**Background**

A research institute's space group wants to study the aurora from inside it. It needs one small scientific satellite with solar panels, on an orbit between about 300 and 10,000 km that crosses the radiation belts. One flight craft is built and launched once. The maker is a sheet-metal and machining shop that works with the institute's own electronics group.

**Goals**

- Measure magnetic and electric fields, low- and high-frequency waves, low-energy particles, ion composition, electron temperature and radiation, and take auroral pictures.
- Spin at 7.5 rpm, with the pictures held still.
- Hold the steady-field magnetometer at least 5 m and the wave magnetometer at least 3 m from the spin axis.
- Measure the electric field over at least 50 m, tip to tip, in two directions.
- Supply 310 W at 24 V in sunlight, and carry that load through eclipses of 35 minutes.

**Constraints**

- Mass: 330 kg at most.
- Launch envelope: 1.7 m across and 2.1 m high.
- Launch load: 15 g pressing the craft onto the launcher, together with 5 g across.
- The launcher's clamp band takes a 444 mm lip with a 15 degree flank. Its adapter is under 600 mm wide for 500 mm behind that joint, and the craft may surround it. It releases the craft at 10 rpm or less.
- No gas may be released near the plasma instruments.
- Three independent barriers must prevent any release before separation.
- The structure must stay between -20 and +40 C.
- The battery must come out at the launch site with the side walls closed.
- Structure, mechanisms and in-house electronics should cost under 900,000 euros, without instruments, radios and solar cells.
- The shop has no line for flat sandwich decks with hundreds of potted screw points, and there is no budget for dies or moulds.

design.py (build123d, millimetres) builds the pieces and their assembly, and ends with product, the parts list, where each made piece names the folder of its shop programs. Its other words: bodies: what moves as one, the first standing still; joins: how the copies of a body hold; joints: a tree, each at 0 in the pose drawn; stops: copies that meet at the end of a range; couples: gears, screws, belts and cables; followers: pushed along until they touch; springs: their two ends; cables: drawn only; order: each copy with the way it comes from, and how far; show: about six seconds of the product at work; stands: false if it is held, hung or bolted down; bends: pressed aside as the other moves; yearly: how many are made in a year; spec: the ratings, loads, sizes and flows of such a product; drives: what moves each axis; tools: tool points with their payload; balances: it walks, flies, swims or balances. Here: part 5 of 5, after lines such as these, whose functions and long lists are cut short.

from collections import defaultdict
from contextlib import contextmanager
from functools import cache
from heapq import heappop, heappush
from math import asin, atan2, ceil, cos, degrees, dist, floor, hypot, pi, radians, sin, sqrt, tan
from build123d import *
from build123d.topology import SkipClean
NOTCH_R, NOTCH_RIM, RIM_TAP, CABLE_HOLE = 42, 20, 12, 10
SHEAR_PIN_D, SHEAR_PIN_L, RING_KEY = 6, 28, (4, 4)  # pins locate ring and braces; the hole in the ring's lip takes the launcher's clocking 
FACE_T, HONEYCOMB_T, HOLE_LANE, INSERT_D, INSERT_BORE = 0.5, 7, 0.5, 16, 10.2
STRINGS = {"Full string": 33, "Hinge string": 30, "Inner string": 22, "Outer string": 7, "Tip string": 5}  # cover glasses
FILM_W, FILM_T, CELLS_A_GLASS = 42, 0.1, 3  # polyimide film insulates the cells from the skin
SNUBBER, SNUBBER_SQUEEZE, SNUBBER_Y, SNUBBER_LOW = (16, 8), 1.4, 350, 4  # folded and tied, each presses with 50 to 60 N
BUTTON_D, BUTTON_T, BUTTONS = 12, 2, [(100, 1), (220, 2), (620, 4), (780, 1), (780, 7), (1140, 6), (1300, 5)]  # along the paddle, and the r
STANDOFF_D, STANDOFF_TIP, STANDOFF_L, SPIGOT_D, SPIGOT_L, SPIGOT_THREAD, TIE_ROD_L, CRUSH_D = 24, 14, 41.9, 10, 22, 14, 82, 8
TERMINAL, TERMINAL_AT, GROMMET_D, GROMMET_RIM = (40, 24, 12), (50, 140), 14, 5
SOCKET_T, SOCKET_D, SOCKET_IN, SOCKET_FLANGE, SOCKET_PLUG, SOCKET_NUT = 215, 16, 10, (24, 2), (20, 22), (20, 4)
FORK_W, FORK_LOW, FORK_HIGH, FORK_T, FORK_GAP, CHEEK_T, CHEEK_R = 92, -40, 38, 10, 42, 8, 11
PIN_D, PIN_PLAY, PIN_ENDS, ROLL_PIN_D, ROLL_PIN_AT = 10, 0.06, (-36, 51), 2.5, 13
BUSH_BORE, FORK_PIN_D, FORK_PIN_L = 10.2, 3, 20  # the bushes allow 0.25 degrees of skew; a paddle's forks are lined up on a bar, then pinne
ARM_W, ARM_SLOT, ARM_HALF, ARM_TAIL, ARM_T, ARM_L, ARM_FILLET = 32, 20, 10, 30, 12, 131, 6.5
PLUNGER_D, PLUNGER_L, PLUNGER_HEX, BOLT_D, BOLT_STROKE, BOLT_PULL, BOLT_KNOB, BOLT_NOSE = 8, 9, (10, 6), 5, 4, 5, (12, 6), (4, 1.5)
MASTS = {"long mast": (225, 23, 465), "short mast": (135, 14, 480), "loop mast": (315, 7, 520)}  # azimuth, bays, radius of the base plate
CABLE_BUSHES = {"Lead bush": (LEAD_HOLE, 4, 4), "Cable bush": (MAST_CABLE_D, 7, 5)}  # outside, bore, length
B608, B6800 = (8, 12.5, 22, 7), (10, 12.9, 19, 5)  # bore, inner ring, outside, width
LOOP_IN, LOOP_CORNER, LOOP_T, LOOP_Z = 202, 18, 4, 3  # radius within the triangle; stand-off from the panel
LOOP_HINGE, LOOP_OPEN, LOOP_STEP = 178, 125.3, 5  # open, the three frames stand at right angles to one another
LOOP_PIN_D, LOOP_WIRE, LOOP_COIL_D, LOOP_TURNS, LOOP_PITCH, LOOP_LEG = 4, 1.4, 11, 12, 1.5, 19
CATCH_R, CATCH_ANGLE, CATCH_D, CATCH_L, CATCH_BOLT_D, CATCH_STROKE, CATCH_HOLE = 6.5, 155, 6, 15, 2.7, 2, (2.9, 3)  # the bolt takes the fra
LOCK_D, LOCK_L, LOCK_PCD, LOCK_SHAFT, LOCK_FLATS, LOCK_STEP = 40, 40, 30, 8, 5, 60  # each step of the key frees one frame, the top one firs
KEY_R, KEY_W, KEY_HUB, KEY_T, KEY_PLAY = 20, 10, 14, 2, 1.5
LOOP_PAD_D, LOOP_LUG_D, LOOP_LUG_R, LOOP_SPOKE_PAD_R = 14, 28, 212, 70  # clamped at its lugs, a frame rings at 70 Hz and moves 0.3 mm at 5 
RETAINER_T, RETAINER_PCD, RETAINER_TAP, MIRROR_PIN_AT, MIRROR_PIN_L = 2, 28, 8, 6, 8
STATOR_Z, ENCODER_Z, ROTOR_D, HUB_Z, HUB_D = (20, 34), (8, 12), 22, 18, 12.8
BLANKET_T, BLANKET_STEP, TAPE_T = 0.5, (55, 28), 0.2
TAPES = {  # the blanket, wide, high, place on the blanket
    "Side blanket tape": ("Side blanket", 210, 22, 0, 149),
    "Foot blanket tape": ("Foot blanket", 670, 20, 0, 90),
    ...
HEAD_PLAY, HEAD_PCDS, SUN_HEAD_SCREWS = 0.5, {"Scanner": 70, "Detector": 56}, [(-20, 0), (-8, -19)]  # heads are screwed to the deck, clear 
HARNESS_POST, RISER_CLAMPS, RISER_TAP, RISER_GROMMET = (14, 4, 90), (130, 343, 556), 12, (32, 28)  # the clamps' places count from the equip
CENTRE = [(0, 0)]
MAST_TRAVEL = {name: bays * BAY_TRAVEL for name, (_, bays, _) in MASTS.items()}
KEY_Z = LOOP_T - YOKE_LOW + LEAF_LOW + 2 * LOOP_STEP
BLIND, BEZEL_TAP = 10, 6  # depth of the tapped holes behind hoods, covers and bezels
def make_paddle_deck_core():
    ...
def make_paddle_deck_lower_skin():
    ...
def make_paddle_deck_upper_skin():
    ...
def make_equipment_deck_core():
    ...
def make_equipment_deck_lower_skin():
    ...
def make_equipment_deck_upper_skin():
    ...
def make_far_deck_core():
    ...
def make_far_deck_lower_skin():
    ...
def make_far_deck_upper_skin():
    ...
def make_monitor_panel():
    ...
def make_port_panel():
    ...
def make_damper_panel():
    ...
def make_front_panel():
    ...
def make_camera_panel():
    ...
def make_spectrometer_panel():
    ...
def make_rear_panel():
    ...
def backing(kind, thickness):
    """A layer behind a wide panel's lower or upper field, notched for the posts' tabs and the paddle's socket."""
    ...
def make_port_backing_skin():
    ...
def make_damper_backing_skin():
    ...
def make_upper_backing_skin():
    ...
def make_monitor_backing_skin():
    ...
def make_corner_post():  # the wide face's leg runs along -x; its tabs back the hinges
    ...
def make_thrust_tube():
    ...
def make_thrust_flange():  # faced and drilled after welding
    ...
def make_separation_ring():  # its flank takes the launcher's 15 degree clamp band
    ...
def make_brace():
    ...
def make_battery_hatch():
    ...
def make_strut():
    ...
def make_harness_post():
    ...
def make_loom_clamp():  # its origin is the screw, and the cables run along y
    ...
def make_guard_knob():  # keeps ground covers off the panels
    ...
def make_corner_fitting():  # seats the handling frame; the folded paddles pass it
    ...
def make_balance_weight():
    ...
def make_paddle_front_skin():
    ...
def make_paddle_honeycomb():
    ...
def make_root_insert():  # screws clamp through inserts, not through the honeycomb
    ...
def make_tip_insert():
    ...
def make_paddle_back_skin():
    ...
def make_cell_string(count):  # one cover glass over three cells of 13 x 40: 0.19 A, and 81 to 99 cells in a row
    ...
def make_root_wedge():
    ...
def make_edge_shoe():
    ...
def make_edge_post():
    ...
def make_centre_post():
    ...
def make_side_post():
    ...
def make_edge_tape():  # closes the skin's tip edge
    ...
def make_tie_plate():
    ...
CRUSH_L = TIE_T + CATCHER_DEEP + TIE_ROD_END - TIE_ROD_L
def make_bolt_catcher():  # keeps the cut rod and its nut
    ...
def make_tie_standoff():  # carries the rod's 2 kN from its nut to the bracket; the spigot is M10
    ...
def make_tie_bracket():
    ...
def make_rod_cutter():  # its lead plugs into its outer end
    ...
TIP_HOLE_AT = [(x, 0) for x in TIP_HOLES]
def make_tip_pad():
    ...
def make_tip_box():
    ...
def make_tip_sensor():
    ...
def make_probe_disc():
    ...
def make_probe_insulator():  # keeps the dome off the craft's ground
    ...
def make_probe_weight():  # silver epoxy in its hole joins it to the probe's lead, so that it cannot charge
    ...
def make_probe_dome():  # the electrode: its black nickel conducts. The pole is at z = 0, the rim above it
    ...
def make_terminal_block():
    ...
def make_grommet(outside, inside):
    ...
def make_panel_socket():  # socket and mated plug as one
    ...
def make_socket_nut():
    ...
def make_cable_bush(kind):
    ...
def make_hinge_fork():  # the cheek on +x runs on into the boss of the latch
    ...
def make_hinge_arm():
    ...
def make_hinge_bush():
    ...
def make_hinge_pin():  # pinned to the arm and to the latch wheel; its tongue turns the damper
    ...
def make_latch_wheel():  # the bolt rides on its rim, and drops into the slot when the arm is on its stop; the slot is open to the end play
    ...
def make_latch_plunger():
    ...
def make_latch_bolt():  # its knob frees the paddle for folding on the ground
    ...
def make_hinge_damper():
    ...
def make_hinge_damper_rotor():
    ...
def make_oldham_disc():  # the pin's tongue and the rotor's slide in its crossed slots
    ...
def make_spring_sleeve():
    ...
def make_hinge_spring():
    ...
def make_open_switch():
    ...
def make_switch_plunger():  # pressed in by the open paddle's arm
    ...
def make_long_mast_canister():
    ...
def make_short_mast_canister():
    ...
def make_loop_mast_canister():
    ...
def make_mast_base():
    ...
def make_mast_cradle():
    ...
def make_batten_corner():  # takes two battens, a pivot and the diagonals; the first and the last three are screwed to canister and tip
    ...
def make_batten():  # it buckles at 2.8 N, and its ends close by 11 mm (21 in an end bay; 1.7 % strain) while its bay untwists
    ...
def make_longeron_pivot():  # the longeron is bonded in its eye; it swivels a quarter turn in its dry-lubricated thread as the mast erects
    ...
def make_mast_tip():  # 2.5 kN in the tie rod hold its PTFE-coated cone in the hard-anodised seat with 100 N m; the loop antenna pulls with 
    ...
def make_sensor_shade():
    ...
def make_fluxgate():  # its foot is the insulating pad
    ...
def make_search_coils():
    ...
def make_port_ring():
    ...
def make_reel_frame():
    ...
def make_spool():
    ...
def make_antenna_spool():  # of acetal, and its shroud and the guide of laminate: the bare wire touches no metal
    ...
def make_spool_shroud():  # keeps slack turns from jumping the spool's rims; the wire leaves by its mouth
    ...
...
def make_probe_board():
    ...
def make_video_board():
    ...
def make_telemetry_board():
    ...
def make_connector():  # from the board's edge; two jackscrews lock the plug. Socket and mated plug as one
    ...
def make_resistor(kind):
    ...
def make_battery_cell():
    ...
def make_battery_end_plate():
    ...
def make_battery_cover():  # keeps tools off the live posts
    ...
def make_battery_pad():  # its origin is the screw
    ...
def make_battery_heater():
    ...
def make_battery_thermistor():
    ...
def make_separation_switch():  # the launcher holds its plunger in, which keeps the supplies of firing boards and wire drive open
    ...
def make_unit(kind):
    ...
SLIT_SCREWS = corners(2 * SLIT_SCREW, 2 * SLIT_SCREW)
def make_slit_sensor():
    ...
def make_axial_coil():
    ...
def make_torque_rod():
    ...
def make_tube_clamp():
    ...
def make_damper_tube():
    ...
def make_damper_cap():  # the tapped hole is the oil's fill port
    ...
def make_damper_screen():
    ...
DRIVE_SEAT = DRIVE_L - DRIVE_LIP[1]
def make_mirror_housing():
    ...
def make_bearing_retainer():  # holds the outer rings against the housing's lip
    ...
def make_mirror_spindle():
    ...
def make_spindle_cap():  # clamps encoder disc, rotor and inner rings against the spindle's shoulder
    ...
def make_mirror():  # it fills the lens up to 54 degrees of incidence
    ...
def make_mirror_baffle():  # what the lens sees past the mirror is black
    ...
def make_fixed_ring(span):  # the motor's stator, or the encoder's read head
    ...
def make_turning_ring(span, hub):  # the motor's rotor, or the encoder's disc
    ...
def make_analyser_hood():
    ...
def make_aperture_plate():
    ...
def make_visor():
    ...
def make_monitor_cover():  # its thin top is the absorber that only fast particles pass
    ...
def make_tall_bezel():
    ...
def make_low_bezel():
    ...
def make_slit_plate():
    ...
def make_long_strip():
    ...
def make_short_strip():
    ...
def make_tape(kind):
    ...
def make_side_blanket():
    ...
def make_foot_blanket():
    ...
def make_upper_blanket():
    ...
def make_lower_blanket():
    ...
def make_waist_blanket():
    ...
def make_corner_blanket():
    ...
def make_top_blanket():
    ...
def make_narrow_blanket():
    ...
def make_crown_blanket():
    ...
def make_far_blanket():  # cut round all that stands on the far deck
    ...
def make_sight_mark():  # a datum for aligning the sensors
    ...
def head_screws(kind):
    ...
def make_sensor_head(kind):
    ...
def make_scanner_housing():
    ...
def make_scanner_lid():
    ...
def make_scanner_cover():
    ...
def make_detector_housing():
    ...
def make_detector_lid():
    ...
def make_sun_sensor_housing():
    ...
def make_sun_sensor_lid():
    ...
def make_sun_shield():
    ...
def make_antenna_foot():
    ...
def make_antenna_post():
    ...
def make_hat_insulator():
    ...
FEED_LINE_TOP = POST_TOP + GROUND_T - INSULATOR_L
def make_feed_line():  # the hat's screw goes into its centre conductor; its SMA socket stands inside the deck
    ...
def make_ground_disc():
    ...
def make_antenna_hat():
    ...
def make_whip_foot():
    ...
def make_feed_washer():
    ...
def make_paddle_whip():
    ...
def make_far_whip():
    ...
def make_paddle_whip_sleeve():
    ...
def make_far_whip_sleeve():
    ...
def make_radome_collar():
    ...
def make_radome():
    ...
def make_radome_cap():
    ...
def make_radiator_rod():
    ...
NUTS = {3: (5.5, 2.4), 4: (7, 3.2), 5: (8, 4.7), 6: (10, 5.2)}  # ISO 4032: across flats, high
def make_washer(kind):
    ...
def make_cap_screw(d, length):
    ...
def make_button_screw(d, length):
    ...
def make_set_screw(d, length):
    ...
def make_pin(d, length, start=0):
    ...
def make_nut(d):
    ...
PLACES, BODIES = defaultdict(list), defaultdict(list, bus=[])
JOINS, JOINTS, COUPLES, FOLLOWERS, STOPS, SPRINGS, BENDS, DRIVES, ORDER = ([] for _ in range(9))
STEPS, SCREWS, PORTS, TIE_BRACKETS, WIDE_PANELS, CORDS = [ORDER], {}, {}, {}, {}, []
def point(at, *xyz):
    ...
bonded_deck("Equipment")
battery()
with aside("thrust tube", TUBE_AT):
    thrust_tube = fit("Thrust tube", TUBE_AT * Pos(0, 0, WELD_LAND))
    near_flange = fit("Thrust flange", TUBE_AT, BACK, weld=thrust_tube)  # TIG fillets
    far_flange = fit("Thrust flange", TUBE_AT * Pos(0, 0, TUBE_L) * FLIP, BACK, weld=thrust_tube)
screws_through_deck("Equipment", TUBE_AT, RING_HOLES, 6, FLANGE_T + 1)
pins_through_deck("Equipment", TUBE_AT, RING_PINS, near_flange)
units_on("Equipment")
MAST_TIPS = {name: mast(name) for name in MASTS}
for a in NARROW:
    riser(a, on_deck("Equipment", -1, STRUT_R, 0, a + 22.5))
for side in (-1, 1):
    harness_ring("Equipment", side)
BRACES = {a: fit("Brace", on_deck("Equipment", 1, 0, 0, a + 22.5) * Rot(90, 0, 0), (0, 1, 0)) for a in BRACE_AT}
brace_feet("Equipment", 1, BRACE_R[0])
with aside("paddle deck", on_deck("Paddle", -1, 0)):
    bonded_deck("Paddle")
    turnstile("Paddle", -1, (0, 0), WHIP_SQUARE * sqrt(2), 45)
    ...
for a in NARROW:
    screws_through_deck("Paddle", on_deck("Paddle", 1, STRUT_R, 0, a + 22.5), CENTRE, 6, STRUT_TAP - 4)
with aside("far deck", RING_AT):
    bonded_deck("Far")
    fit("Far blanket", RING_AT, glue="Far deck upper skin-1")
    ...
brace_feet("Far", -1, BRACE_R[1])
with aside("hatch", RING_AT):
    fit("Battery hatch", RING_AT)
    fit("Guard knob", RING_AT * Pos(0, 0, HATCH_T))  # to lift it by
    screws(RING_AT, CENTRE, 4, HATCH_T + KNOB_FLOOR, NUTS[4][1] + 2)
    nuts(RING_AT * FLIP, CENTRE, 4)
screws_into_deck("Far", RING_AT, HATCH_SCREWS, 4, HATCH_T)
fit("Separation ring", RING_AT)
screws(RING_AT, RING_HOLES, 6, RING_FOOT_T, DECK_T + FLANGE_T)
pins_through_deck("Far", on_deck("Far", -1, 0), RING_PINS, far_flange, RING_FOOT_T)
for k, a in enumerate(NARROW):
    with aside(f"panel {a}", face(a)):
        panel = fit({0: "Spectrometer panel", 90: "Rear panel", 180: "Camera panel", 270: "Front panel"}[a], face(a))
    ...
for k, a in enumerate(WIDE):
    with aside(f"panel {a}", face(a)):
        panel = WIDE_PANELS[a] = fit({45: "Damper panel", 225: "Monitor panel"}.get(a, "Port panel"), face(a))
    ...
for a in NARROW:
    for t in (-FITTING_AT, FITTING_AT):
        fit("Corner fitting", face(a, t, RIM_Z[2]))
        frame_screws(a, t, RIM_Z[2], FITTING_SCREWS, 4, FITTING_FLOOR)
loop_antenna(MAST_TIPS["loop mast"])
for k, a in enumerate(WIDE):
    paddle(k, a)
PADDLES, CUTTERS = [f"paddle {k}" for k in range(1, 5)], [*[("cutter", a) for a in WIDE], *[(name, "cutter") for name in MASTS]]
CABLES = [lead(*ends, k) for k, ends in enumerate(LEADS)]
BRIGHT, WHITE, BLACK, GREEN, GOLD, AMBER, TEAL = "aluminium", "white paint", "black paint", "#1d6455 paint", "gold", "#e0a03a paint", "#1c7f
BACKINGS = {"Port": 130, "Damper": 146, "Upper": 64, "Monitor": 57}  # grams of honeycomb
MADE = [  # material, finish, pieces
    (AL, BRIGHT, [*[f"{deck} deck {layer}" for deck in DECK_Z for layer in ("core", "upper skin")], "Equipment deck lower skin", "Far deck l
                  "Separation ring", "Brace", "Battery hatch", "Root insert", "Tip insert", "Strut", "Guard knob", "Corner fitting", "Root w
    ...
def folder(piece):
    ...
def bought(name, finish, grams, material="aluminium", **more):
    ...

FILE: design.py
def tapped(d, points, z0, z1, male=False):
    return [{"male": male, "d": d, "pitch": {3: 0.5, 4: 0.7, 5: 0.8, 6: 1, 8: 1.25, 10: 1.5, 16: 1}[d], "from": [x, y, z0], "to": [x, y, z1]} for x, y in points]


REEL_MOTOR, SLIP_RING = "DC gearmotor 24 V 0.4 A, 2 N m at 5.4 rpm, self-locking worm stage", "slip ring, insulated to 10 Gohm, with geared multi-turn potentiometer and two end switches, 8 mm D bore"
SWITCH = "plunger microswitch M5, 28 V 1 A"
LOCK, TORQUER, ENCODER = "rotary actuator 24 V 0.4 A, 0.3 N m, detented", "frameless two-phase brushless motor 38 mm, 24 V, 0.03 N m", "absolute ring encoder 38 mm, 24 V, 14 bit, SSI"
LATCH, CATCH = "indexing plunger M8 with knob, tapered bolt 5 mm, spring 6 to 14 N", "spring plunger M6, hardened bolt 2.7 mm, stroke 2 mm, light spring 4 to 8 N"
DASHPOT, SOCKET = "sealed rotary vane damper 30 mm, silicone oil, 4 N m s/rad, 4 mm tongue", "jam-nut bulkhead socket M16 x 1 with keyed plug, 10 contacts of 7.5 A"
PIECES = {
    **{piece: {"folder": folder(piece), "material": material, "finish": finish} for material, finish, pieces in MADE for piece in pieces},
    **{piece: {"bought": name} for piece, name in SCREWS.items()},
    **{f"Bearing {size} {ring} ring": {"bought": f"BEARING {size}"} for size in (608, 6800) for ring in ("outer", "inner")},
    "Set screw M4x8": {"bought": "ISO4026 M4x8"},
    **{f"Nut M{d}": {"bought": f"ISO4032 M{d}"} for d in NUTS},
    "Dowel 4x45": {"bought": "ISO2338 4x45"},
    **{f"Washer M{d}": {"bought": f"ISO7089 M{d}"} for d in (3, 4)},
    "Crush pad": bought("silicone foam cord 8 mm, cut to length", "white plastic", 0.4, "foam"),
    "Batten": bought("pultruded S-glass rod 0.8 mm, cut to length", "white plastic", 0.14, "glass fibre", flexible=True),
    "Snubber": bought("silicone bumper 16 x 8, 50 Shore A", "black rubber", 2, "silicone"),
    "Base bumper": bought("silicone bumper 14 x 3, 50 Shore A", "black rubber", 0.6, "silicone"),
    "Wire button": bought("bonded cable tie-down 12 mm", "white plastic", 0.3, "plastic"),
    "Edge tape": bought("gold-coated polyimide tape 18 mm, cut to length", "#c8a850 plastic", 1.5, "plastic"),
    **{tape: bought(f"aluminised polyimide tape {min(w, h)} mm, cut to length", "#b9c6c8 plastic" if w > h else "#8d8a45 plastic", round(w * h * TAPE_T * 0.0014, 1), "plastic")
       for tape, (_, w, h, *_) in TAPES.items()},
    "Shaft key": bought("parallel key DIN 6885 B 2 x 2 x 12", "stainless steel", 0.4, "stainless steel"),
    "Sealing washer": bought("copper sealing ring DIN 7603 A 4 x 8", "copper", 0.3, "copper"),
    "Battery fuse": bought("fuse 20 A 32 V in a flanged holder", BLACK, 60, "plastic"),
    "Lead plug": bought("flanged 9-way socket with keyed plug and jackscrews, 5 A a pin", "black plastic", 45, "plastic"),
    "Battery thermistor": bought("NTC thermistor 10 kohm in a potted tab", "black plastic", 2, "plastic"),
    "Firing ballast": bought("aluminium-housed wirewound resistor 2.7 ohm 25 W", GOLD, 14),
    "Charge limiter": bought("aluminium-housed wirewound resistor 0.47 ohm 50 W", GOLD, 30),
    "Trickle resistor": bought("aluminium-housed wirewound resistor 4.7 ohm 25 W", GOLD, 14),
    "Battery heater": bought("foil heater 24 V 12 W with thermostat (on at 5 C, off at 10 C) and thermal fuse", "#b86a1e plastic", 12, "plastic"),
    "Separation switch": bought("flanged two-pole plunger switch, normally closed, 28 V 10 A", "stainless steel", 60),
    "UHF coupler": bought("UHF coupler, one to eight in quadrature, SMA", GOLD, 260),
    "S-band coupler": bought("S-band two-way divider, SMA", GOLD, 220),
    "Feed line": bought("rigid 50 ohm coaxial line, SMA socket to M4 centre stud", "copper", 110, "copper", threads=tapped(4, CENTRE, FEED_LINE_TOP, FEED_LINE_TOP - BLIND)),
    "Large washer M5": bought("washer ISO 7093 M5", "stainless steel", 1.5, "stainless steel"),
    **{f"Spring pin {d}x{n}": bought(f"spring pin ISO 8752 {d} x {n}", "stainless steel", round(0.004 * d * d * n, 1), "stainless steel")
       for d, n in ((ROLL_PIN_D, MIRROR_PIN_L), (ROLL_PIN_D, 2 * ARM_HALF), (FORK_PIN_D, FORK_PIN_L), (SHEAR_PIN_D, SHEAR_PIN_L))},
    "Latch plunger": bought(LATCH, "stainless steel", 6, "stainless steel", threads=tapped(PLUNGER_D, CENTRE, 0, -PLUNGER_L, True)),
    "Latch bolt": bought(LATCH, "stainless steel", 8, "stainless steel"),
    "Loop catch": bought(CATCH, "stainless steel", 2, "stainless steel", threads=tapped(CATCH_D, CENTRE, CATCH_L, 0, True)),
    "Loop catch bolt": bought(CATCH, "stainless steel", 0.5, "stainless steel"),
    "Hinge damper": bought(DASHPOT, GOLD, 55),
    "Hinge damper rotor": bought(DASHPOT, "stainless steel", 18, "stainless steel"),
    "Oldham disc": bought("Oldham coupling disc 15 mm, bronze, 4 mm slots, 3.3 N m", "bronze", 12, "bronze"),
    **{f"{field} backing core": bought("aluminium honeycomb 5056, 7 mm, 50 kg/m3, perforated, cut to shape", BRIGHT, grams) for field, grams in BACKINGS.items()},
    "Paddle honeycomb": bought("flexible aluminium honeycomb 5056, 7 mm, 50 kg/m3", BRIGHT, 370),
    **{kind: bought(f"string of {CELLS_A_GLASS * count} silicon solar cells 13 x 40 with cover glass, on polyimide film", "#0d1a22 plastic", 2.2 * count, "glass") for kind, count in STRINGS.items()},
    "Terminal block": bought("terminal block with blocking diodes, 5 A", "black plastic", 25, "plastic"),
    "Panel socket": bought(SOCKET, GOLD, 30, threads=tapped(SOCKET_D, CENTRE, 0, -SOCKET_IN, True)),
    "Socket nut": bought("jam nut M16 x 1", GOLD, 2, threads=tapped(SOCKET_D, CENTRE, 0, SOCKET_NUT[1])),
    **{kind: bought("nylon cable bush {} x {} x {}".format(*size), "black plastic", 0.2, "plastic") for kind, size in CABLE_BUSHES.items()},
    "Deck grommet": bought("nylon cable bush 14 x 10 x 14", "white plastic", 2, "plastic"),
    "Riser grommet": bought("nylon cable bush 32 x 28 x 14", "white plastic", 4, "plastic"),
    "Loom clamp": bought("cushioned loop clamp 28 mm, for M5", BRIGHT, 7),
    "Open switch": bought(SWITCH, "stainless steel", 9, "stainless steel", threads=tapped(5, CENTRE, 0, 1 - FORK_T, True)),
    "Switch plunger": bought(SWITCH, "stainless steel", 0.6, "stainless steel"),
    "Rod cutter": bought("flanged pyrotechnic rod cutter 10 mm, two bridgewires of 1 ohm, all-fire 3.5 A", "stainless steel", 28, "stainless steel"),
    "Tip sensor": bought("coarse sun sensor", "#2c7a66 paint", 260, threads=tapped(4, TIP_HOLE_AT, 0, BLIND)),
    "Fluxgate": bought("three-axis fluxgate magnetometer", GOLD, 450),
    "Search coils": bought("three-axis search-coil magnetometer with preamplifiers, to 1 kHz", GOLD, 800),
    "Reel motor": bought(REEL_MOTOR, BLACK, 380, "steel"),
    "Reel motor shaft": bought(REEL_MOTOR, "stainless steel", 45, "steel"),
    "Slip ring": bought(SLIP_RING, GOLD, 85),
    "Slip ring rotor": bought(SLIP_RING, "brass", 15, "brass"),
    "Lock actuator": bought(LOCK, BLACK, 210, "steel", threads=tapped(3, LOCK_SCREWS, 0, -BLIND)),
    "Lock shaft": bought(LOCK, "stainless steel", 15, "steel", threads=tapped(3, CENTRE, KEY_Z + KEY_T - 0.2, KEY_Z + KEY_T - BLIND)),
    "Mirror stator": bought(TORQUER, "copper", 60, "steel"),
    "Mirror rotor": bought(TORQUER, "steel", 32, "steel"),
    "Encoder head": bought(ENCODER, "green plastic", 6, "plastic"),
    "Encoder disc": bought(ENCODER, "steel", 9, "steel"),
    "Connector": bought("D-sub 37 right-angle socket with keyed plug and jackscrews, 5 A a pin", GOLD, 60, "brass"),
    "Battery cell": bought("sealed nickel-cadmium cell 1.2 V 19 Ah, sleeved", "stainless steel", 780, "stainless steel"),
    "UHF transponder": bought("UHF transponder 24 V 12 W, RS-422 data", BLACK, 2400),
    "S-band transponder": bought("S-band transponder 24 V 20 W, RS-422 data", BLACK, 3000),
    "Recorder": bought("bubble memory recorder 64 Mbit, 24 V 10 W, RS-422 data", BLACK, 6500),
    "Camera": bought("gated, intensified CCD camera with lens, composite video, 24 V 6 W", BLACK, 2800),
    "Particle analyser": bought("electrostatic analyser head with channel multipliers", BLACK, 3200),
    "Ion spectrometer": bought("ion mass spectrometer head", BLACK, 2400),
    "Radiation monitor": bought("silicon detector telescope", BLACK, 1200),
    "Horizon sensor": bought("infrared horizon sensor", "#8a5a20 paint", 350),
    "Slit sensor": bought("digital slit sun sensor", BLACK, 220, threads=tapped(4, SLIT_SCREWS, 0, BLIND)),
    "Scanner head": bought("star scanner head, slits canted 30 degrees", BLACK, 1300, threads=tapped(4, head_screws("Scanner"), 0, BLIND)),
    "Aspect head": bought("fine sun aspect sensor head", BLACK, 1300, threads=tapped(4, head_screws("Scanner"), 0, BLIND)),
    "Detector head": bought("plasma detector head", BLACK, 450, threads=tapped(4, head_screws("Detector"), 0, BLIND)),
    "Sun sensor head": bought("spin-type sun sensor head", BLACK, 300, threads=tapped(4, SUN_HEAD_SCREWS, 0, BLIND)),
    "Axial coil": bought("potted air-core torquer coil 24 V 0.3 A, 40 A m2", "copper", 2600),
    "Torque rod": bought("magnetic torque rod 24 V 0.1 A, 15 A m2", BLACK, 900, "steel"),
}


def copies(piece, shape):
    return [at * shape for at in PLACES[piece]]


if __name__ == "__main__":
    assembly = Compound(children=[
        *copies("Equipment deck lower skin", make_equipment_deck_lower_skin()),  # Equipment deck lower skin
        *copies("Equipment deck core", make_equipment_deck_core()),  # Equipment deck core
        *copies("Equipment deck upper skin", make_equipment_deck_upper_skin()),  # Equipment deck upper skin
        *copies("Battery end plate", make_battery_end_plate()),  # Battery end plate
        *copies("Battery cell", make_battery_cell()),  # Battery cell
        *copies("Nut M5", make_nut(5)),  # Nut M5
        *copies("Battery thermistor", make_battery_thermistor()),  # Battery thermistor
        *copies("Battery heater", make_battery_heater()),  # Battery heater
        *copies("Battery pad", make_battery_pad()),  # Battery pad
        *copies("Battery cover", make_battery_cover()),  # Battery cover
        *copies("Large washer M5", make_washer("Large washer M5")),  # Large washer M5
        *copies("Battery fuse", make_unit("Battery fuse")),  # Battery fuse
        *copies("Lead plug", make_unit("Lead plug")),  # Lead plug
        *copies("Deck grommet", make_grommet(GROMMET_D, CABLE_HOLE)),  # Deck grommet
        *copies("Thrust tube", make_thrust_tube()),  # Thrust tube
        *copies("Thrust flange", make_thrust_flange()),  # Thrust flange
        *copies("Spring pin 6x28", make_pin(SHEAR_PIN_D, SHEAR_PIN_L)),  # Spring pin 6x28
        *copies("Tray", make_tray()),  # Tray
        *copies("Charge board", make_charge_board()),  # Charge board
        *copies("Connector", make_connector()),  # Connector
        *copies("Power board", make_power_board()),  # Power board
        *copies("Tray lid", make_tray_lid()),  # Tray lid
        *copies("Data board", make_data_board()),  # Data board
        *copies("Drive board", make_drive_board()),  # Drive board
        *copies("Firing ballast", make_resistor("Firing ballast")),  # Firing ballast
        *copies("Charge limiter", make_resistor("Charge limiter")),  # Charge limiter
        *copies("Trickle resistor", make_resistor("Trickle resistor")),  # Trickle resistor
        *copies("Firing board", make_firing_board()),  # Firing board
        *copies("Wave board", make_wave_board()),  # Wave board
        *copies("Sweep board", make_sweep_board()),  # Sweep board
        *copies("Loop board", make_loop_board()),  # Loop board
        *copies("Probe board", make_probe_board()),  # Probe board
        *copies("Video board", make_video_board()),  # Video board
        *copies("Telemetry board", make_telemetry_board()),  # Telemetry board
        *copies("Mast base", make_mast_base()),  # Mast base
        *copies("Cable bush", make_cable_bush("Cable bush")),  # Cable bush
        *copies("Long mast canister", make_long_mast_canister()),  # Long mast canister
        *copies("Mast cradle", make_mast_cradle()),  # Mast cradle
        *copies("Batten corner", make_batten_corner()),  # Batten corner
        *copies("Batten", make_batten()),  # Batten
        *copies("Longeron pivot", make_longeron_pivot()),  # Longeron pivot
        *copies("Mast tip", make_mast_tip()),  # Mast tip
        *copies("Washer M4", make_washer("Washer M4")),  # Washer M4
        *copies("Sensor shade", make_sensor_shade()),  # Sensor shade
        *copies("Fluxgate", make_fluxgate()),  # Fluxgate
        *copies("Tie bracket", make_tie_bracket()),  # Tie bracket
        *copies("Rod cutter", make_rod_cutter()),  # Rod cutter
        *copies("Nut M4", make_nut(4)),  # Nut M4
        *copies("Reel frame", make_reel_frame()),  # Reel frame
        *copies("Bearing 608 outer ring", make_bearing_ring(B608, outer=True)),  # Bearing 608 outer ring
        *copies("Bearing 608 inner ring", make_bearing_ring(B608, outer=False)),  # Bearing 608 inner ring
        *copies("Spool", make_spool()),  # Spool
        *copies("Reel motor", make_reel_motor()),  # Reel motor
        *copies("Reel motor shaft", make_reel_motor_shaft()),  # Reel motor shaft
        *copies("Shaft key", make_shaft_key()),  # Shaft key
        *copies("Set screw M4x8", make_set_screw(4, 8)),  # Set screw M4x8
        *copies("Slip ring", make_slip_ring()),  # Slip ring
        *copies("Slip ring rotor", make_slip_ring_rotor()),  # Slip ring rotor
        *copies("Short mast canister", make_short_mast_canister()),  # Short mast canister
        *copies("Search coils", make_search_coils()),  # Search coils
        *copies("Loop mast canister", make_loop_mast_canister()),  # Loop mast canister
        *copies("Loop stem", make_loop_stem()),  # Loop stem
        *copies("Lead bush", make_cable_bush("Lead bush")),  # Lead bush
        *copies("Strut", make_strut()),  # Strut
        *copies("Loom clamp", make_loom_clamp()),  # Loom clamp
        *copies("Riser grommet", make_grommet(*RISER_GROMMET)),  # Riser grommet
        *copies("Harness post", make_harness_post()),  # Harness post
        *copies("Brace", make_brace()),  # Brace
        *copies("Paddle deck lower skin", make_paddle_deck_lower_skin()),  # Paddle deck lower skin
        *copies("Paddle deck core", make_paddle_deck_core()),  # Paddle deck core
        *copies("Paddle deck upper skin", make_paddle_deck_upper_skin()),  # Paddle deck upper skin
        *copies("Paddle whip", make_paddle_whip()),  # Paddle whip
        *copies("Whip foot", make_whip_foot()),  # Whip foot
        *copies("Paddle whip sleeve", make_paddle_whip_sleeve()),  # Paddle whip sleeve
        *copies("Feed washer", make_feed_washer()),  # Feed washer
        *copies("Nut M6", make_nut(6)),  # Nut M6
        *copies("Antenna foot", make_antenna_foot()),  # Antenna foot
        *copies("Antenna post", make_antenna_post()),  # Antenna post
        *copies("Feed line", make_feed_line()),  # Feed line
        *copies("Ground disc", make_ground_disc()),  # Ground disc
        *copies("Hat insulator", make_hat_insulator()),  # Hat insulator
        *copies("Antenna hat", make_antenna_hat()),  # Antenna hat
        *copies("Aspect head", make_sensor_head("Scanner")),  # Aspect head
        *copies("Scanner housing", make_scanner_housing()),  # Scanner housing
        *copies("Scanner cover", make_scanner_cover()),  # Scanner cover
        *copies("Scanner lid", make_scanner_lid()),  # Scanner lid
        *copies("Detector head", make_sensor_head("Detector")),  # Detector head
        *copies("Detector housing gold", make_detector_housing()),  # Detector housing gold
        *copies("Detector lid gold", make_detector_lid()),  # Detector lid gold
        *copies("Detector housing", make_detector_housing()),  # Detector housing
        *copies("Detector lid", make_detector_lid()),  # Detector lid
        *copies("Sun sensor head", make_sensor_head("Sun sensor")),  # Sun sensor head
        *copies("Sun sensor housing", make_sun_sensor_housing()),  # Sun sensor housing
        *copies("Sun sensor lid", make_sun_sensor_lid()),  # Sun sensor lid
        *copies("Sun shield", make_sun_shield()),  # Sun shield
        *copies("Guard knob", make_guard_knob()),  # Guard knob
        *copies("Axial coil", make_axial_coil()),  # Axial coil
        *copies("Tube clamp", make_tube_clamp()),  # Tube clamp
        *copies("Torque rod", make_torque_rod()),  # Torque rod
        *copies("Antenna spool", make_antenna_spool()),  # Antenna spool
        *copies("Spool shroud", make_spool_shroud()),  # Spool shroud
        *copies("Shunt board", make_shunt_board()),  # Shunt board
        *copies("Balance weight", make_balance_weight()),  # Balance weight
        *copies("Far deck lower skin", make_far_deck_lower_skin()),  # Far deck lower skin
        *copies("Far deck core", make_far_deck_core()),  # Far deck core
        *copies("Far deck upper skin", make_far_deck_upper_skin()),  # Far deck upper skin
        *copies("Far whip", make_far_whip()),  # Far whip
        *copies("Far whip sleeve", make_far_whip_sleeve()),  # Far whip sleeve
        *copies("Radiator rod", make_radiator_rod()),  # Radiator rod
        *copies("Radome collar", make_radome_collar()),  # Radome collar
        *copies("Radome", make_radome()),  # Radome
        *copies("Radome cap", make_radome_cap()),  # Radome cap
        *copies("Scanner head", make_sensor_head("Scanner")),  # Scanner head
        *copies("Scanner housing green", make_scanner_housing()),  # Scanner housing green
        *copies("Scanner cover green", make_scanner_cover()),  # Scanner cover green
        *copies("Scanner lid green", make_scanner_lid()),  # Scanner lid green
        *copies("Separation switch", make_separation_switch()),  # Separation switch
        *copies("Mirror housing", make_mirror_housing()),  # Mirror housing
        *copies("Bearing 6800 outer ring", make_bearing_ring(B6800, outer=True)),  # Bearing 6800 outer ring
        *copies("Bearing 6800 inner ring", make_bearing_ring(B6800, outer=False)),  # Bearing 6800 inner ring
        *copies("Bearing retainer", make_bearing_retainer()),  # Bearing retainer
        *copies("Mirror spindle", make_mirror_spindle()),  # Mirror spindle
        *copies("Spring pin 2.5x8", make_pin(ROLL_PIN_D, MIRROR_PIN_L)),  # Spring pin 2.5x8
        *copies("Mirror stator", make_fixed_ring(STATOR_Z)),  # Mirror stator
        *copies("Mirror rotor", make_turning_ring(STATOR_Z, (HUB_Z, DRIVE_SEAT - 2 * B6800[3]))),  # Mirror rotor
        *copies("Encoder head", make_fixed_ring(ENCODER_Z)),  # Encoder head
        *copies("Encoder disc", make_turning_ring(ENCODER_Z, (ENCODER_Z[0], HUB_Z))),  # Encoder disc
        *copies("Mirror", make_mirror()),  # Mirror
        *copies("Spindle cap", make_spindle_cap()),  # Spindle cap
        *copies("Mirror baffle", make_mirror_baffle()),  # Mirror baffle
        *copies("Camera", make_unit("Camera")),  # Camera
        *copies("UHF transponder", make_unit("Transponder")),  # UHF transponder
        *copies("Recorder", make_unit("Recorder")),  # Recorder
        *copies("S-band transponder", make_unit("Transponder")),  # S-band transponder
        *copies("UHF coupler", make_unit("Antenna coupler")),  # UHF coupler
        *copies("S-band coupler", make_unit("Antenna coupler")),  # S-band coupler
        *copies("Battery hatch", make_battery_hatch()),  # Battery hatch
        *copies("Separation ring", make_separation_ring()),  # Separation ring
        *copies("Spectrometer panel", make_spectrometer_panel()),  # Spectrometer panel
        *copies("Corner post", make_corner_post()),  # Corner post
        *copies("Visor", make_visor()),  # Visor
        *copies("Ion spectrometer", make_unit("Ion spectrometer")),  # Ion spectrometer
        *copies("Wire exit plate", make_wire_exit_plate()),  # Wire exit plate
        *copies("Wire guide", make_wire_guide()),  # Wire guide
        *copies("Tip mass", make_tip_mass()),  # Tip mass
        *copies("Rear panel", make_rear_panel()),  # Rear panel
        *copies("Panel socket", make_panel_socket()),  # Panel socket
        *copies("Socket nut", make_socket_nut()),  # Socket nut
        *copies("Camera panel", make_camera_panel()),  # Camera panel
        *copies("Analyser hood", make_analyser_hood()),  # Analyser hood
        *copies("Particle analyser", make_unit("Particle analyser")),  # Particle analyser
        *copies("Aperture plate", make_aperture_plate()),  # Aperture plate
        *copies("Front panel", make_front_panel()),  # Front panel
        *copies("Tall bezel", make_tall_bezel()),  # Tall bezel
        *copies("Horizon sensor", make_unit("Horizon sensor")),  # Horizon sensor
        *copies("Low bezel", make_low_bezel()),  # Low bezel
        *copies("Slit plate", make_slit_plate()),  # Slit plate
        *copies("Slit sensor", make_slit_sensor()),  # Slit sensor
        *copies("Sight mark", make_sight_mark()),  # Sight mark
        *copies("Long strip", make_long_strip()),  # Long strip
        *copies("Short strip", make_short_strip()),  # Short strip
        *copies("Upper blanket", make_upper_blanket()),  # Upper blanket
        *copies("Upper blanket tape", make_tape("Upper blanket tape")),  # Upper blanket tape
        *copies("Tongue tape", make_tape("Tongue tape")),  # Tongue tape
        *copies("Nut M3", make_nut(3)),  # Nut M3
        *copies("Lower blanket", make_lower_blanket()),  # Lower blanket
        *copies("Lower blanket tape", make_tape("Lower blanket tape")),  # Lower blanket tape
        *copies("Damper panel", make_damper_panel()),  # Damper panel
        *copies("Damper backing core", backing("Damper", HONEYCOMB_T)),  # Damper backing core
        *copies("Damper backing skin", make_damper_backing_skin()),  # Damper backing skin
        *copies("Upper backing core", backing("Upper", HONEYCOMB_T)),  # Upper backing core
        *copies("Upper backing skin", make_upper_backing_skin()),  # Upper backing skin
        *copies("Damper tube", make_damper_tube()),  # Damper tube
        *copies("Damper screen", make_damper_screen()),  # Damper screen
        *copies("Damper cap", make_damper_cap()),  # Damper cap
        *copies("Sealing washer", make_washer("Sealing washer")),  # Sealing washer
        *copies("Foot blanket", make_foot_blanket()),  # Foot blanket
        *copies("Foot blanket tape", make_tape("Foot blanket tape")),  # Foot blanket tape
        *copies("Port panel", make_port_panel()),  # Port panel
        *copies("Port backing core", backing("Port", HONEYCOMB_T)),  # Port backing core
        *copies("Port backing skin", make_port_backing_skin()),  # Port backing skin
        *copies("Port ring", make_port_ring()),  # Port ring
        *copies("Monitor panel", make_monitor_panel()),  # Monitor panel
        *copies("Monitor backing core", backing("Monitor", HONEYCOMB_T)),  # Monitor backing core
        *copies("Monitor backing skin", make_monitor_backing_skin()),  # Monitor backing skin
        *copies("Monitor cover", make_monitor_cover()),  # Monitor cover
        *copies("Radiation monitor", make_unit("Radiation monitor")),  # Radiation monitor
        *copies("Side blanket", make_side_blanket()),  # Side blanket
        *copies("Side blanket tape", make_tape("Side blanket tape")),  # Side blanket tape
        *copies("Waist blanket", make_waist_blanket()),  # Waist blanket
        *copies("Corner blanket", make_corner_blanket()),  # Corner blanket
        *copies("Top blanket", make_top_blanket()),  # Top blanket
        *copies("Narrow blanket", make_narrow_blanket()),  # Narrow blanket
        *copies("Crown blanket", make_crown_blanket()),  # Crown blanket
        *copies("Far blanket", make_far_blanket()),  # Far blanket
        *copies("Corner fitting", make_corner_fitting()),  # Corner fitting
        *copies("Loop base", make_loop_base()),  # Loop base
        *copies("Lock actuator", make_lock_actuator()),  # Lock actuator
        *copies("Lock shaft", make_lock_shaft()),  # Lock shaft
        *copies("Loop yoke", make_loop_yoke()),  # Loop yoke
        *copies("Loop spring", make_loop_spring()),  # Loop spring
        *copies("Loop sleeve", make_loop_sleeve()),  # Loop sleeve
        *copies("Loop leaf", make_loop_leaf()),  # Loop leaf
        *copies("Dowel 4x45", make_pin(LOOP_PIN_D, 45)),  # Dowel 4x45
        *copies("Loop catch", make_loop_catch()),  # Loop catch
        *copies("Loop catch bolt", make_loop_catch_bolt()),  # Loop catch bolt
        *copies("Loop frame", make_loop_frame()),  # Loop frame
        *copies("Loop pad", make_loop_pad()),  # Loop pad
        *copies("Base bumper", make_pin(LOOP_PAD_D, LOOP_Z)),  # Base bumper
        *copies("Loop shim", make_loop_shim()),  # Loop shim
        *copies("Lock key", make_lock_key()),  # Lock key
        *copies("Washer M3", make_washer("Washer M3")),  # Washer M3
        *copies("Hinge fork", make_hinge_fork()),  # Hinge fork
        *copies("Hinge bush", make_hinge_bush()),  # Hinge bush
        *copies("Hinge spring", make_hinge_spring()),  # Hinge spring
        *copies("Spring sleeve", make_spring_sleeve()),  # Spring sleeve
        *copies("Hinge arm", make_hinge_arm()),  # Hinge arm
        *copies("Hinge pin", make_hinge_pin()),  # Hinge pin
        *copies("Latch wheel", make_latch_wheel()),  # Latch wheel
        *copies("Spring pin 2.5x20", make_pin(ROLL_PIN_D, 2 * ARM_HALF)),  # Spring pin 2.5x20

        *copies("Oldham disc", make_oldham_disc()),  # Oldham disc
        *copies("Hinge damper", make_hinge_damper()),  # Hinge damper
        *copies("Hinge damper rotor", make_hinge_damper_rotor()),  # Hinge damper rotor
        *copies("Spring pin 3x20", make_pin(FORK_PIN_D, FORK_PIN_L)),  # Spring pin 3x20
        *copies("Latch plunger", make_latch_plunger()),  # Latch plunger
        *copies("Latch bolt", make_latch_bolt()),  # Latch bolt
        *copies("Open switch", make_open_switch()),  # Open switch
        *copies("Switch plunger", make_switch_plunger()),  # Switch plunger
        *copies("Paddle front skin", make_paddle_front_skin()),  # Paddle front skin
        *copies("Paddle honeycomb", make_paddle_honeycomb()),  # Paddle honeycomb
        *copies("Root insert", make_root_insert()),  # Root insert
        *copies("Tip insert", make_tip_insert()),  # Tip insert
        *copies("Paddle back skin", make_paddle_back_skin()),  # Paddle back skin
        *copies("Inner string", make_cell_string(STRINGS["Inner string"])),  # Inner string
        *copies("Outer string", make_cell_string(STRINGS["Outer string"])),  # Outer string
        *copies("Hinge string", make_cell_string(STRINGS["Hinge string"])),  # Hinge string
        *copies("Full string", make_cell_string(STRINGS["Full string"])),  # Full string
        *copies("Tip string", make_cell_string(STRINGS["Tip string"])),  # Tip string
        *copies("Edge shoe", make_edge_shoe()),  # Edge shoe
        *copies("Edge post", make_edge_post()),  # Edge post
        *copies("Centre post", make_centre_post()),  # Centre post
        *copies("Side post", make_side_post()),  # Side post
        *copies("Snubber", make_pin(*SNUBBER)),  # Snubber
        *copies("Edge tape", make_edge_tape()),  # Edge tape
        *copies("Wire button", make_pin(BUTTON_D, BUTTON_T)),  # Wire button
        *copies("Root wedge", make_root_wedge()),  # Root wedge
        *copies("Tie plate", make_tie_plate()),  # Tie plate
        *copies("Tie standoff", make_tie_standoff()),  # Tie standoff
        *copies("Bolt catcher", make_bolt_catcher()),  # Bolt catcher
        *copies("Crush pad", make_pin(CRUSH_D, CRUSH_L)),  # Crush pad
        *copies("Probe disc", make_probe_disc()),  # Probe disc
        *copies("Probe insulator", make_probe_insulator()),  # Probe insulator
        *copies("Probe weight", make_probe_weight()),  # Probe weight
        *copies("Probe dome", make_probe_dome()),  # Probe dome
        *copies("Terminal block", make_terminal_block()),  # Terminal block
        *copies("Tip pad", make_tip_pad()),  # Tip pad
        *copies("Tip box", make_tip_box()),  # Tip box
        *copies("Tip sensor", make_tip_sensor()),  # Tip sensor
        *copies("Button screw M3x6", make_button_screw(3, 6)),  # Button screw M3x6
        *copies("Button screw M3x8", make_button_screw(3, 8)),  # Button screw M3x8
        *copies("Button screw M3x10", make_button_screw(3, 10)),  # Button screw M3x10
        *copies("Button screw M3x12", make_button_screw(3, 12)),  # Button screw M3x12
        *copies("Button screw M3x20", make_button_screw(3, 20)),  # Button screw M3x20
        *copies("Button screw M3x25", make_button_screw(3, 25)),  # Button screw M3x25
        *copies("Button screw M3x30", make_button_screw(3, 30)),  # Button screw M3x30
        *copies("Button screw M4x8", make_button_screw(4, 8)),  # Button screw M4x8
        *copies("Button screw M4x10", make_button_screw(4, 10)),  # Button screw M4x10
        *copies("Button screw M4x12", make_button_screw(4, 12)),  # Button screw M4x12
        *copies("Button screw M4x14", make_button_screw(4, 14)),  # Button screw M4x14
        *copies("Button screw M4x25", make_button_screw(4, 25)),  # Button screw M4x25
        *copies("Screw M3x8", make_cap_screw(3, 8)),  # Screw M3x8
        *copies("Screw M3x10", make_cap_screw(3, 10)),  # Screw M3x10
        *copies("Screw M3x12", make_cap_screw(3, 12)),  # Screw M3x12
        *copies("Screw M3x20", make_cap_screw(3, 20)),  # Screw M3x20
        *copies("Screw M4x6", make_cap_screw(4, 6)),  # Screw M4x6
        *copies("Screw M4x10", make_cap_screw(4, 10)),  # Screw M4x10
        *copies("Screw M4x12", make_cap_screw(4, 12)),  # Screw M4x12
        *copies("Screw M4x14", make_cap_screw(4, 14)),  # Screw M4x14
        *copies("Screw M4x16", make_cap_screw(4, 16)),  # Screw M4x16
        *copies("Screw M4x18", make_cap_screw(4, 18)),  # Screw M4x18
        *copies("Screw M4x20", make_cap_screw(4, 20)),  # Screw M4x20
        *copies("Screw M4x25", make_cap_screw(4, 25)),  # Screw M4x25
        *copies("Screw M4x65", make_cap_screw(4, 65)),  # Screw M4x65
        *copies("Screw M4x80", make_cap_screw(4, 80)),  # Screw M4x80
        *copies("Screw M5x12", make_cap_screw(5, 12)),  # Screw M5x12
        *copies("Screw M5x16", make_cap_screw(5, 16)),  # Screw M5x16
        *copies("Screw M5x18", make_cap_screw(5, 18)),  # Screw M5x18
        *copies("Screw M5x20", make_cap_screw(5, 20)),  # Screw M5x20
        *copies("Screw M5x25", make_cap_screw(5, 25)),  # Screw M5x25
        *copies("Screw M5x30", make_cap_screw(5, 30)),  # Screw M5x30
        *copies("Screw M5x55", make_cap_screw(5, 55)),  # Screw M5x55
        *copies("Screw M5x100", make_cap_screw(5, 100)),  # Screw M5x100
        *copies("Screw M6x25", make_cap_screw(6, 25)),  # Screw M6x25
        *copies("Screw M6x30", make_cap_screw(6, 30)),  # Screw M6x30
        *copies("Screw M6x55", make_cap_screw(6, 55)),  # Screw M6x55
        *copies("Stud M4x17", make_pin(4, 17, -17)),  # Stud M4x17
        *copies("Stud M4x40", make_pin(4, 40, -40)),  # Stud M4x40
        *copies("Stud M4x82", make_pin(4, 82, -82)),  # Stud M4x82
        *copies("Stud M4x91", make_pin(4, 91, -91)),  # Stud M4x91
        *copies("Stud M4x117", make_pin(4, 117, -117)),  # Stud M4x117
        *copies("Stud M4x128", make_pin(4, 128, -128)),  # Stud M4x128
        *copies("Stud M4x157", make_pin(4, 157, -157)),  # Stud M4x157
        *copies("Stud M4x175", make_pin(4, 175, -175)),  # Stud M4x175
        *copies("Stud M5x225", make_pin(5, 225, -225)),  # Stud M5x225
    ])

product = {
    "name": "Akebono auroral research satellite",
    "yearly": 1,
    "pieces": PIECES,
    "bodies": dict(BODIES),
    "joins": JOINS,
    "joints": JOINTS,
    "couples": COUPLES,
    "followers": FOLLOWERS,
    "stops": STOPS,
    "springs": SPRINGS,
    "bends": BENDS,
    "drives": DRIVES,
    "tools": [{"on": f"Mast tip-{k + 1}", "at": point(MAST_TIPS[name]), "payload_kg": kg} for k, (name, kg) in enumerate(zip(MASTS, (0.5, 0.8, 4)))],
    "cables": CORDS + CABLES,
    "order": ORDER,
    "show": [
        {"move": dict.fromkeys(PADDLES, 90), "seconds": 1},
        {"move": dict.fromkeys(PADDLES, 0), "seconds": 1.2},
        {"move": {**MAST_TRAVEL, **{f"wire {k}": 3000 for k in range(1, 5)}}, "seconds": 2.4},
        *[move for k in (3, 2, 1) for move in ({"move": {"loop lock": (4 - k) * LOCK_STEP}, "seconds": 0.2},
                                               {"move": {f"loop frame {k}": LOOP_OPEN, "mirror": 90 * (4 - k)}, "seconds": 0.4})],
    ],
    "balances": True,
    "stands": False,
    "spec": {"grams": 295000, "volts": 24, "watts": 310},
}
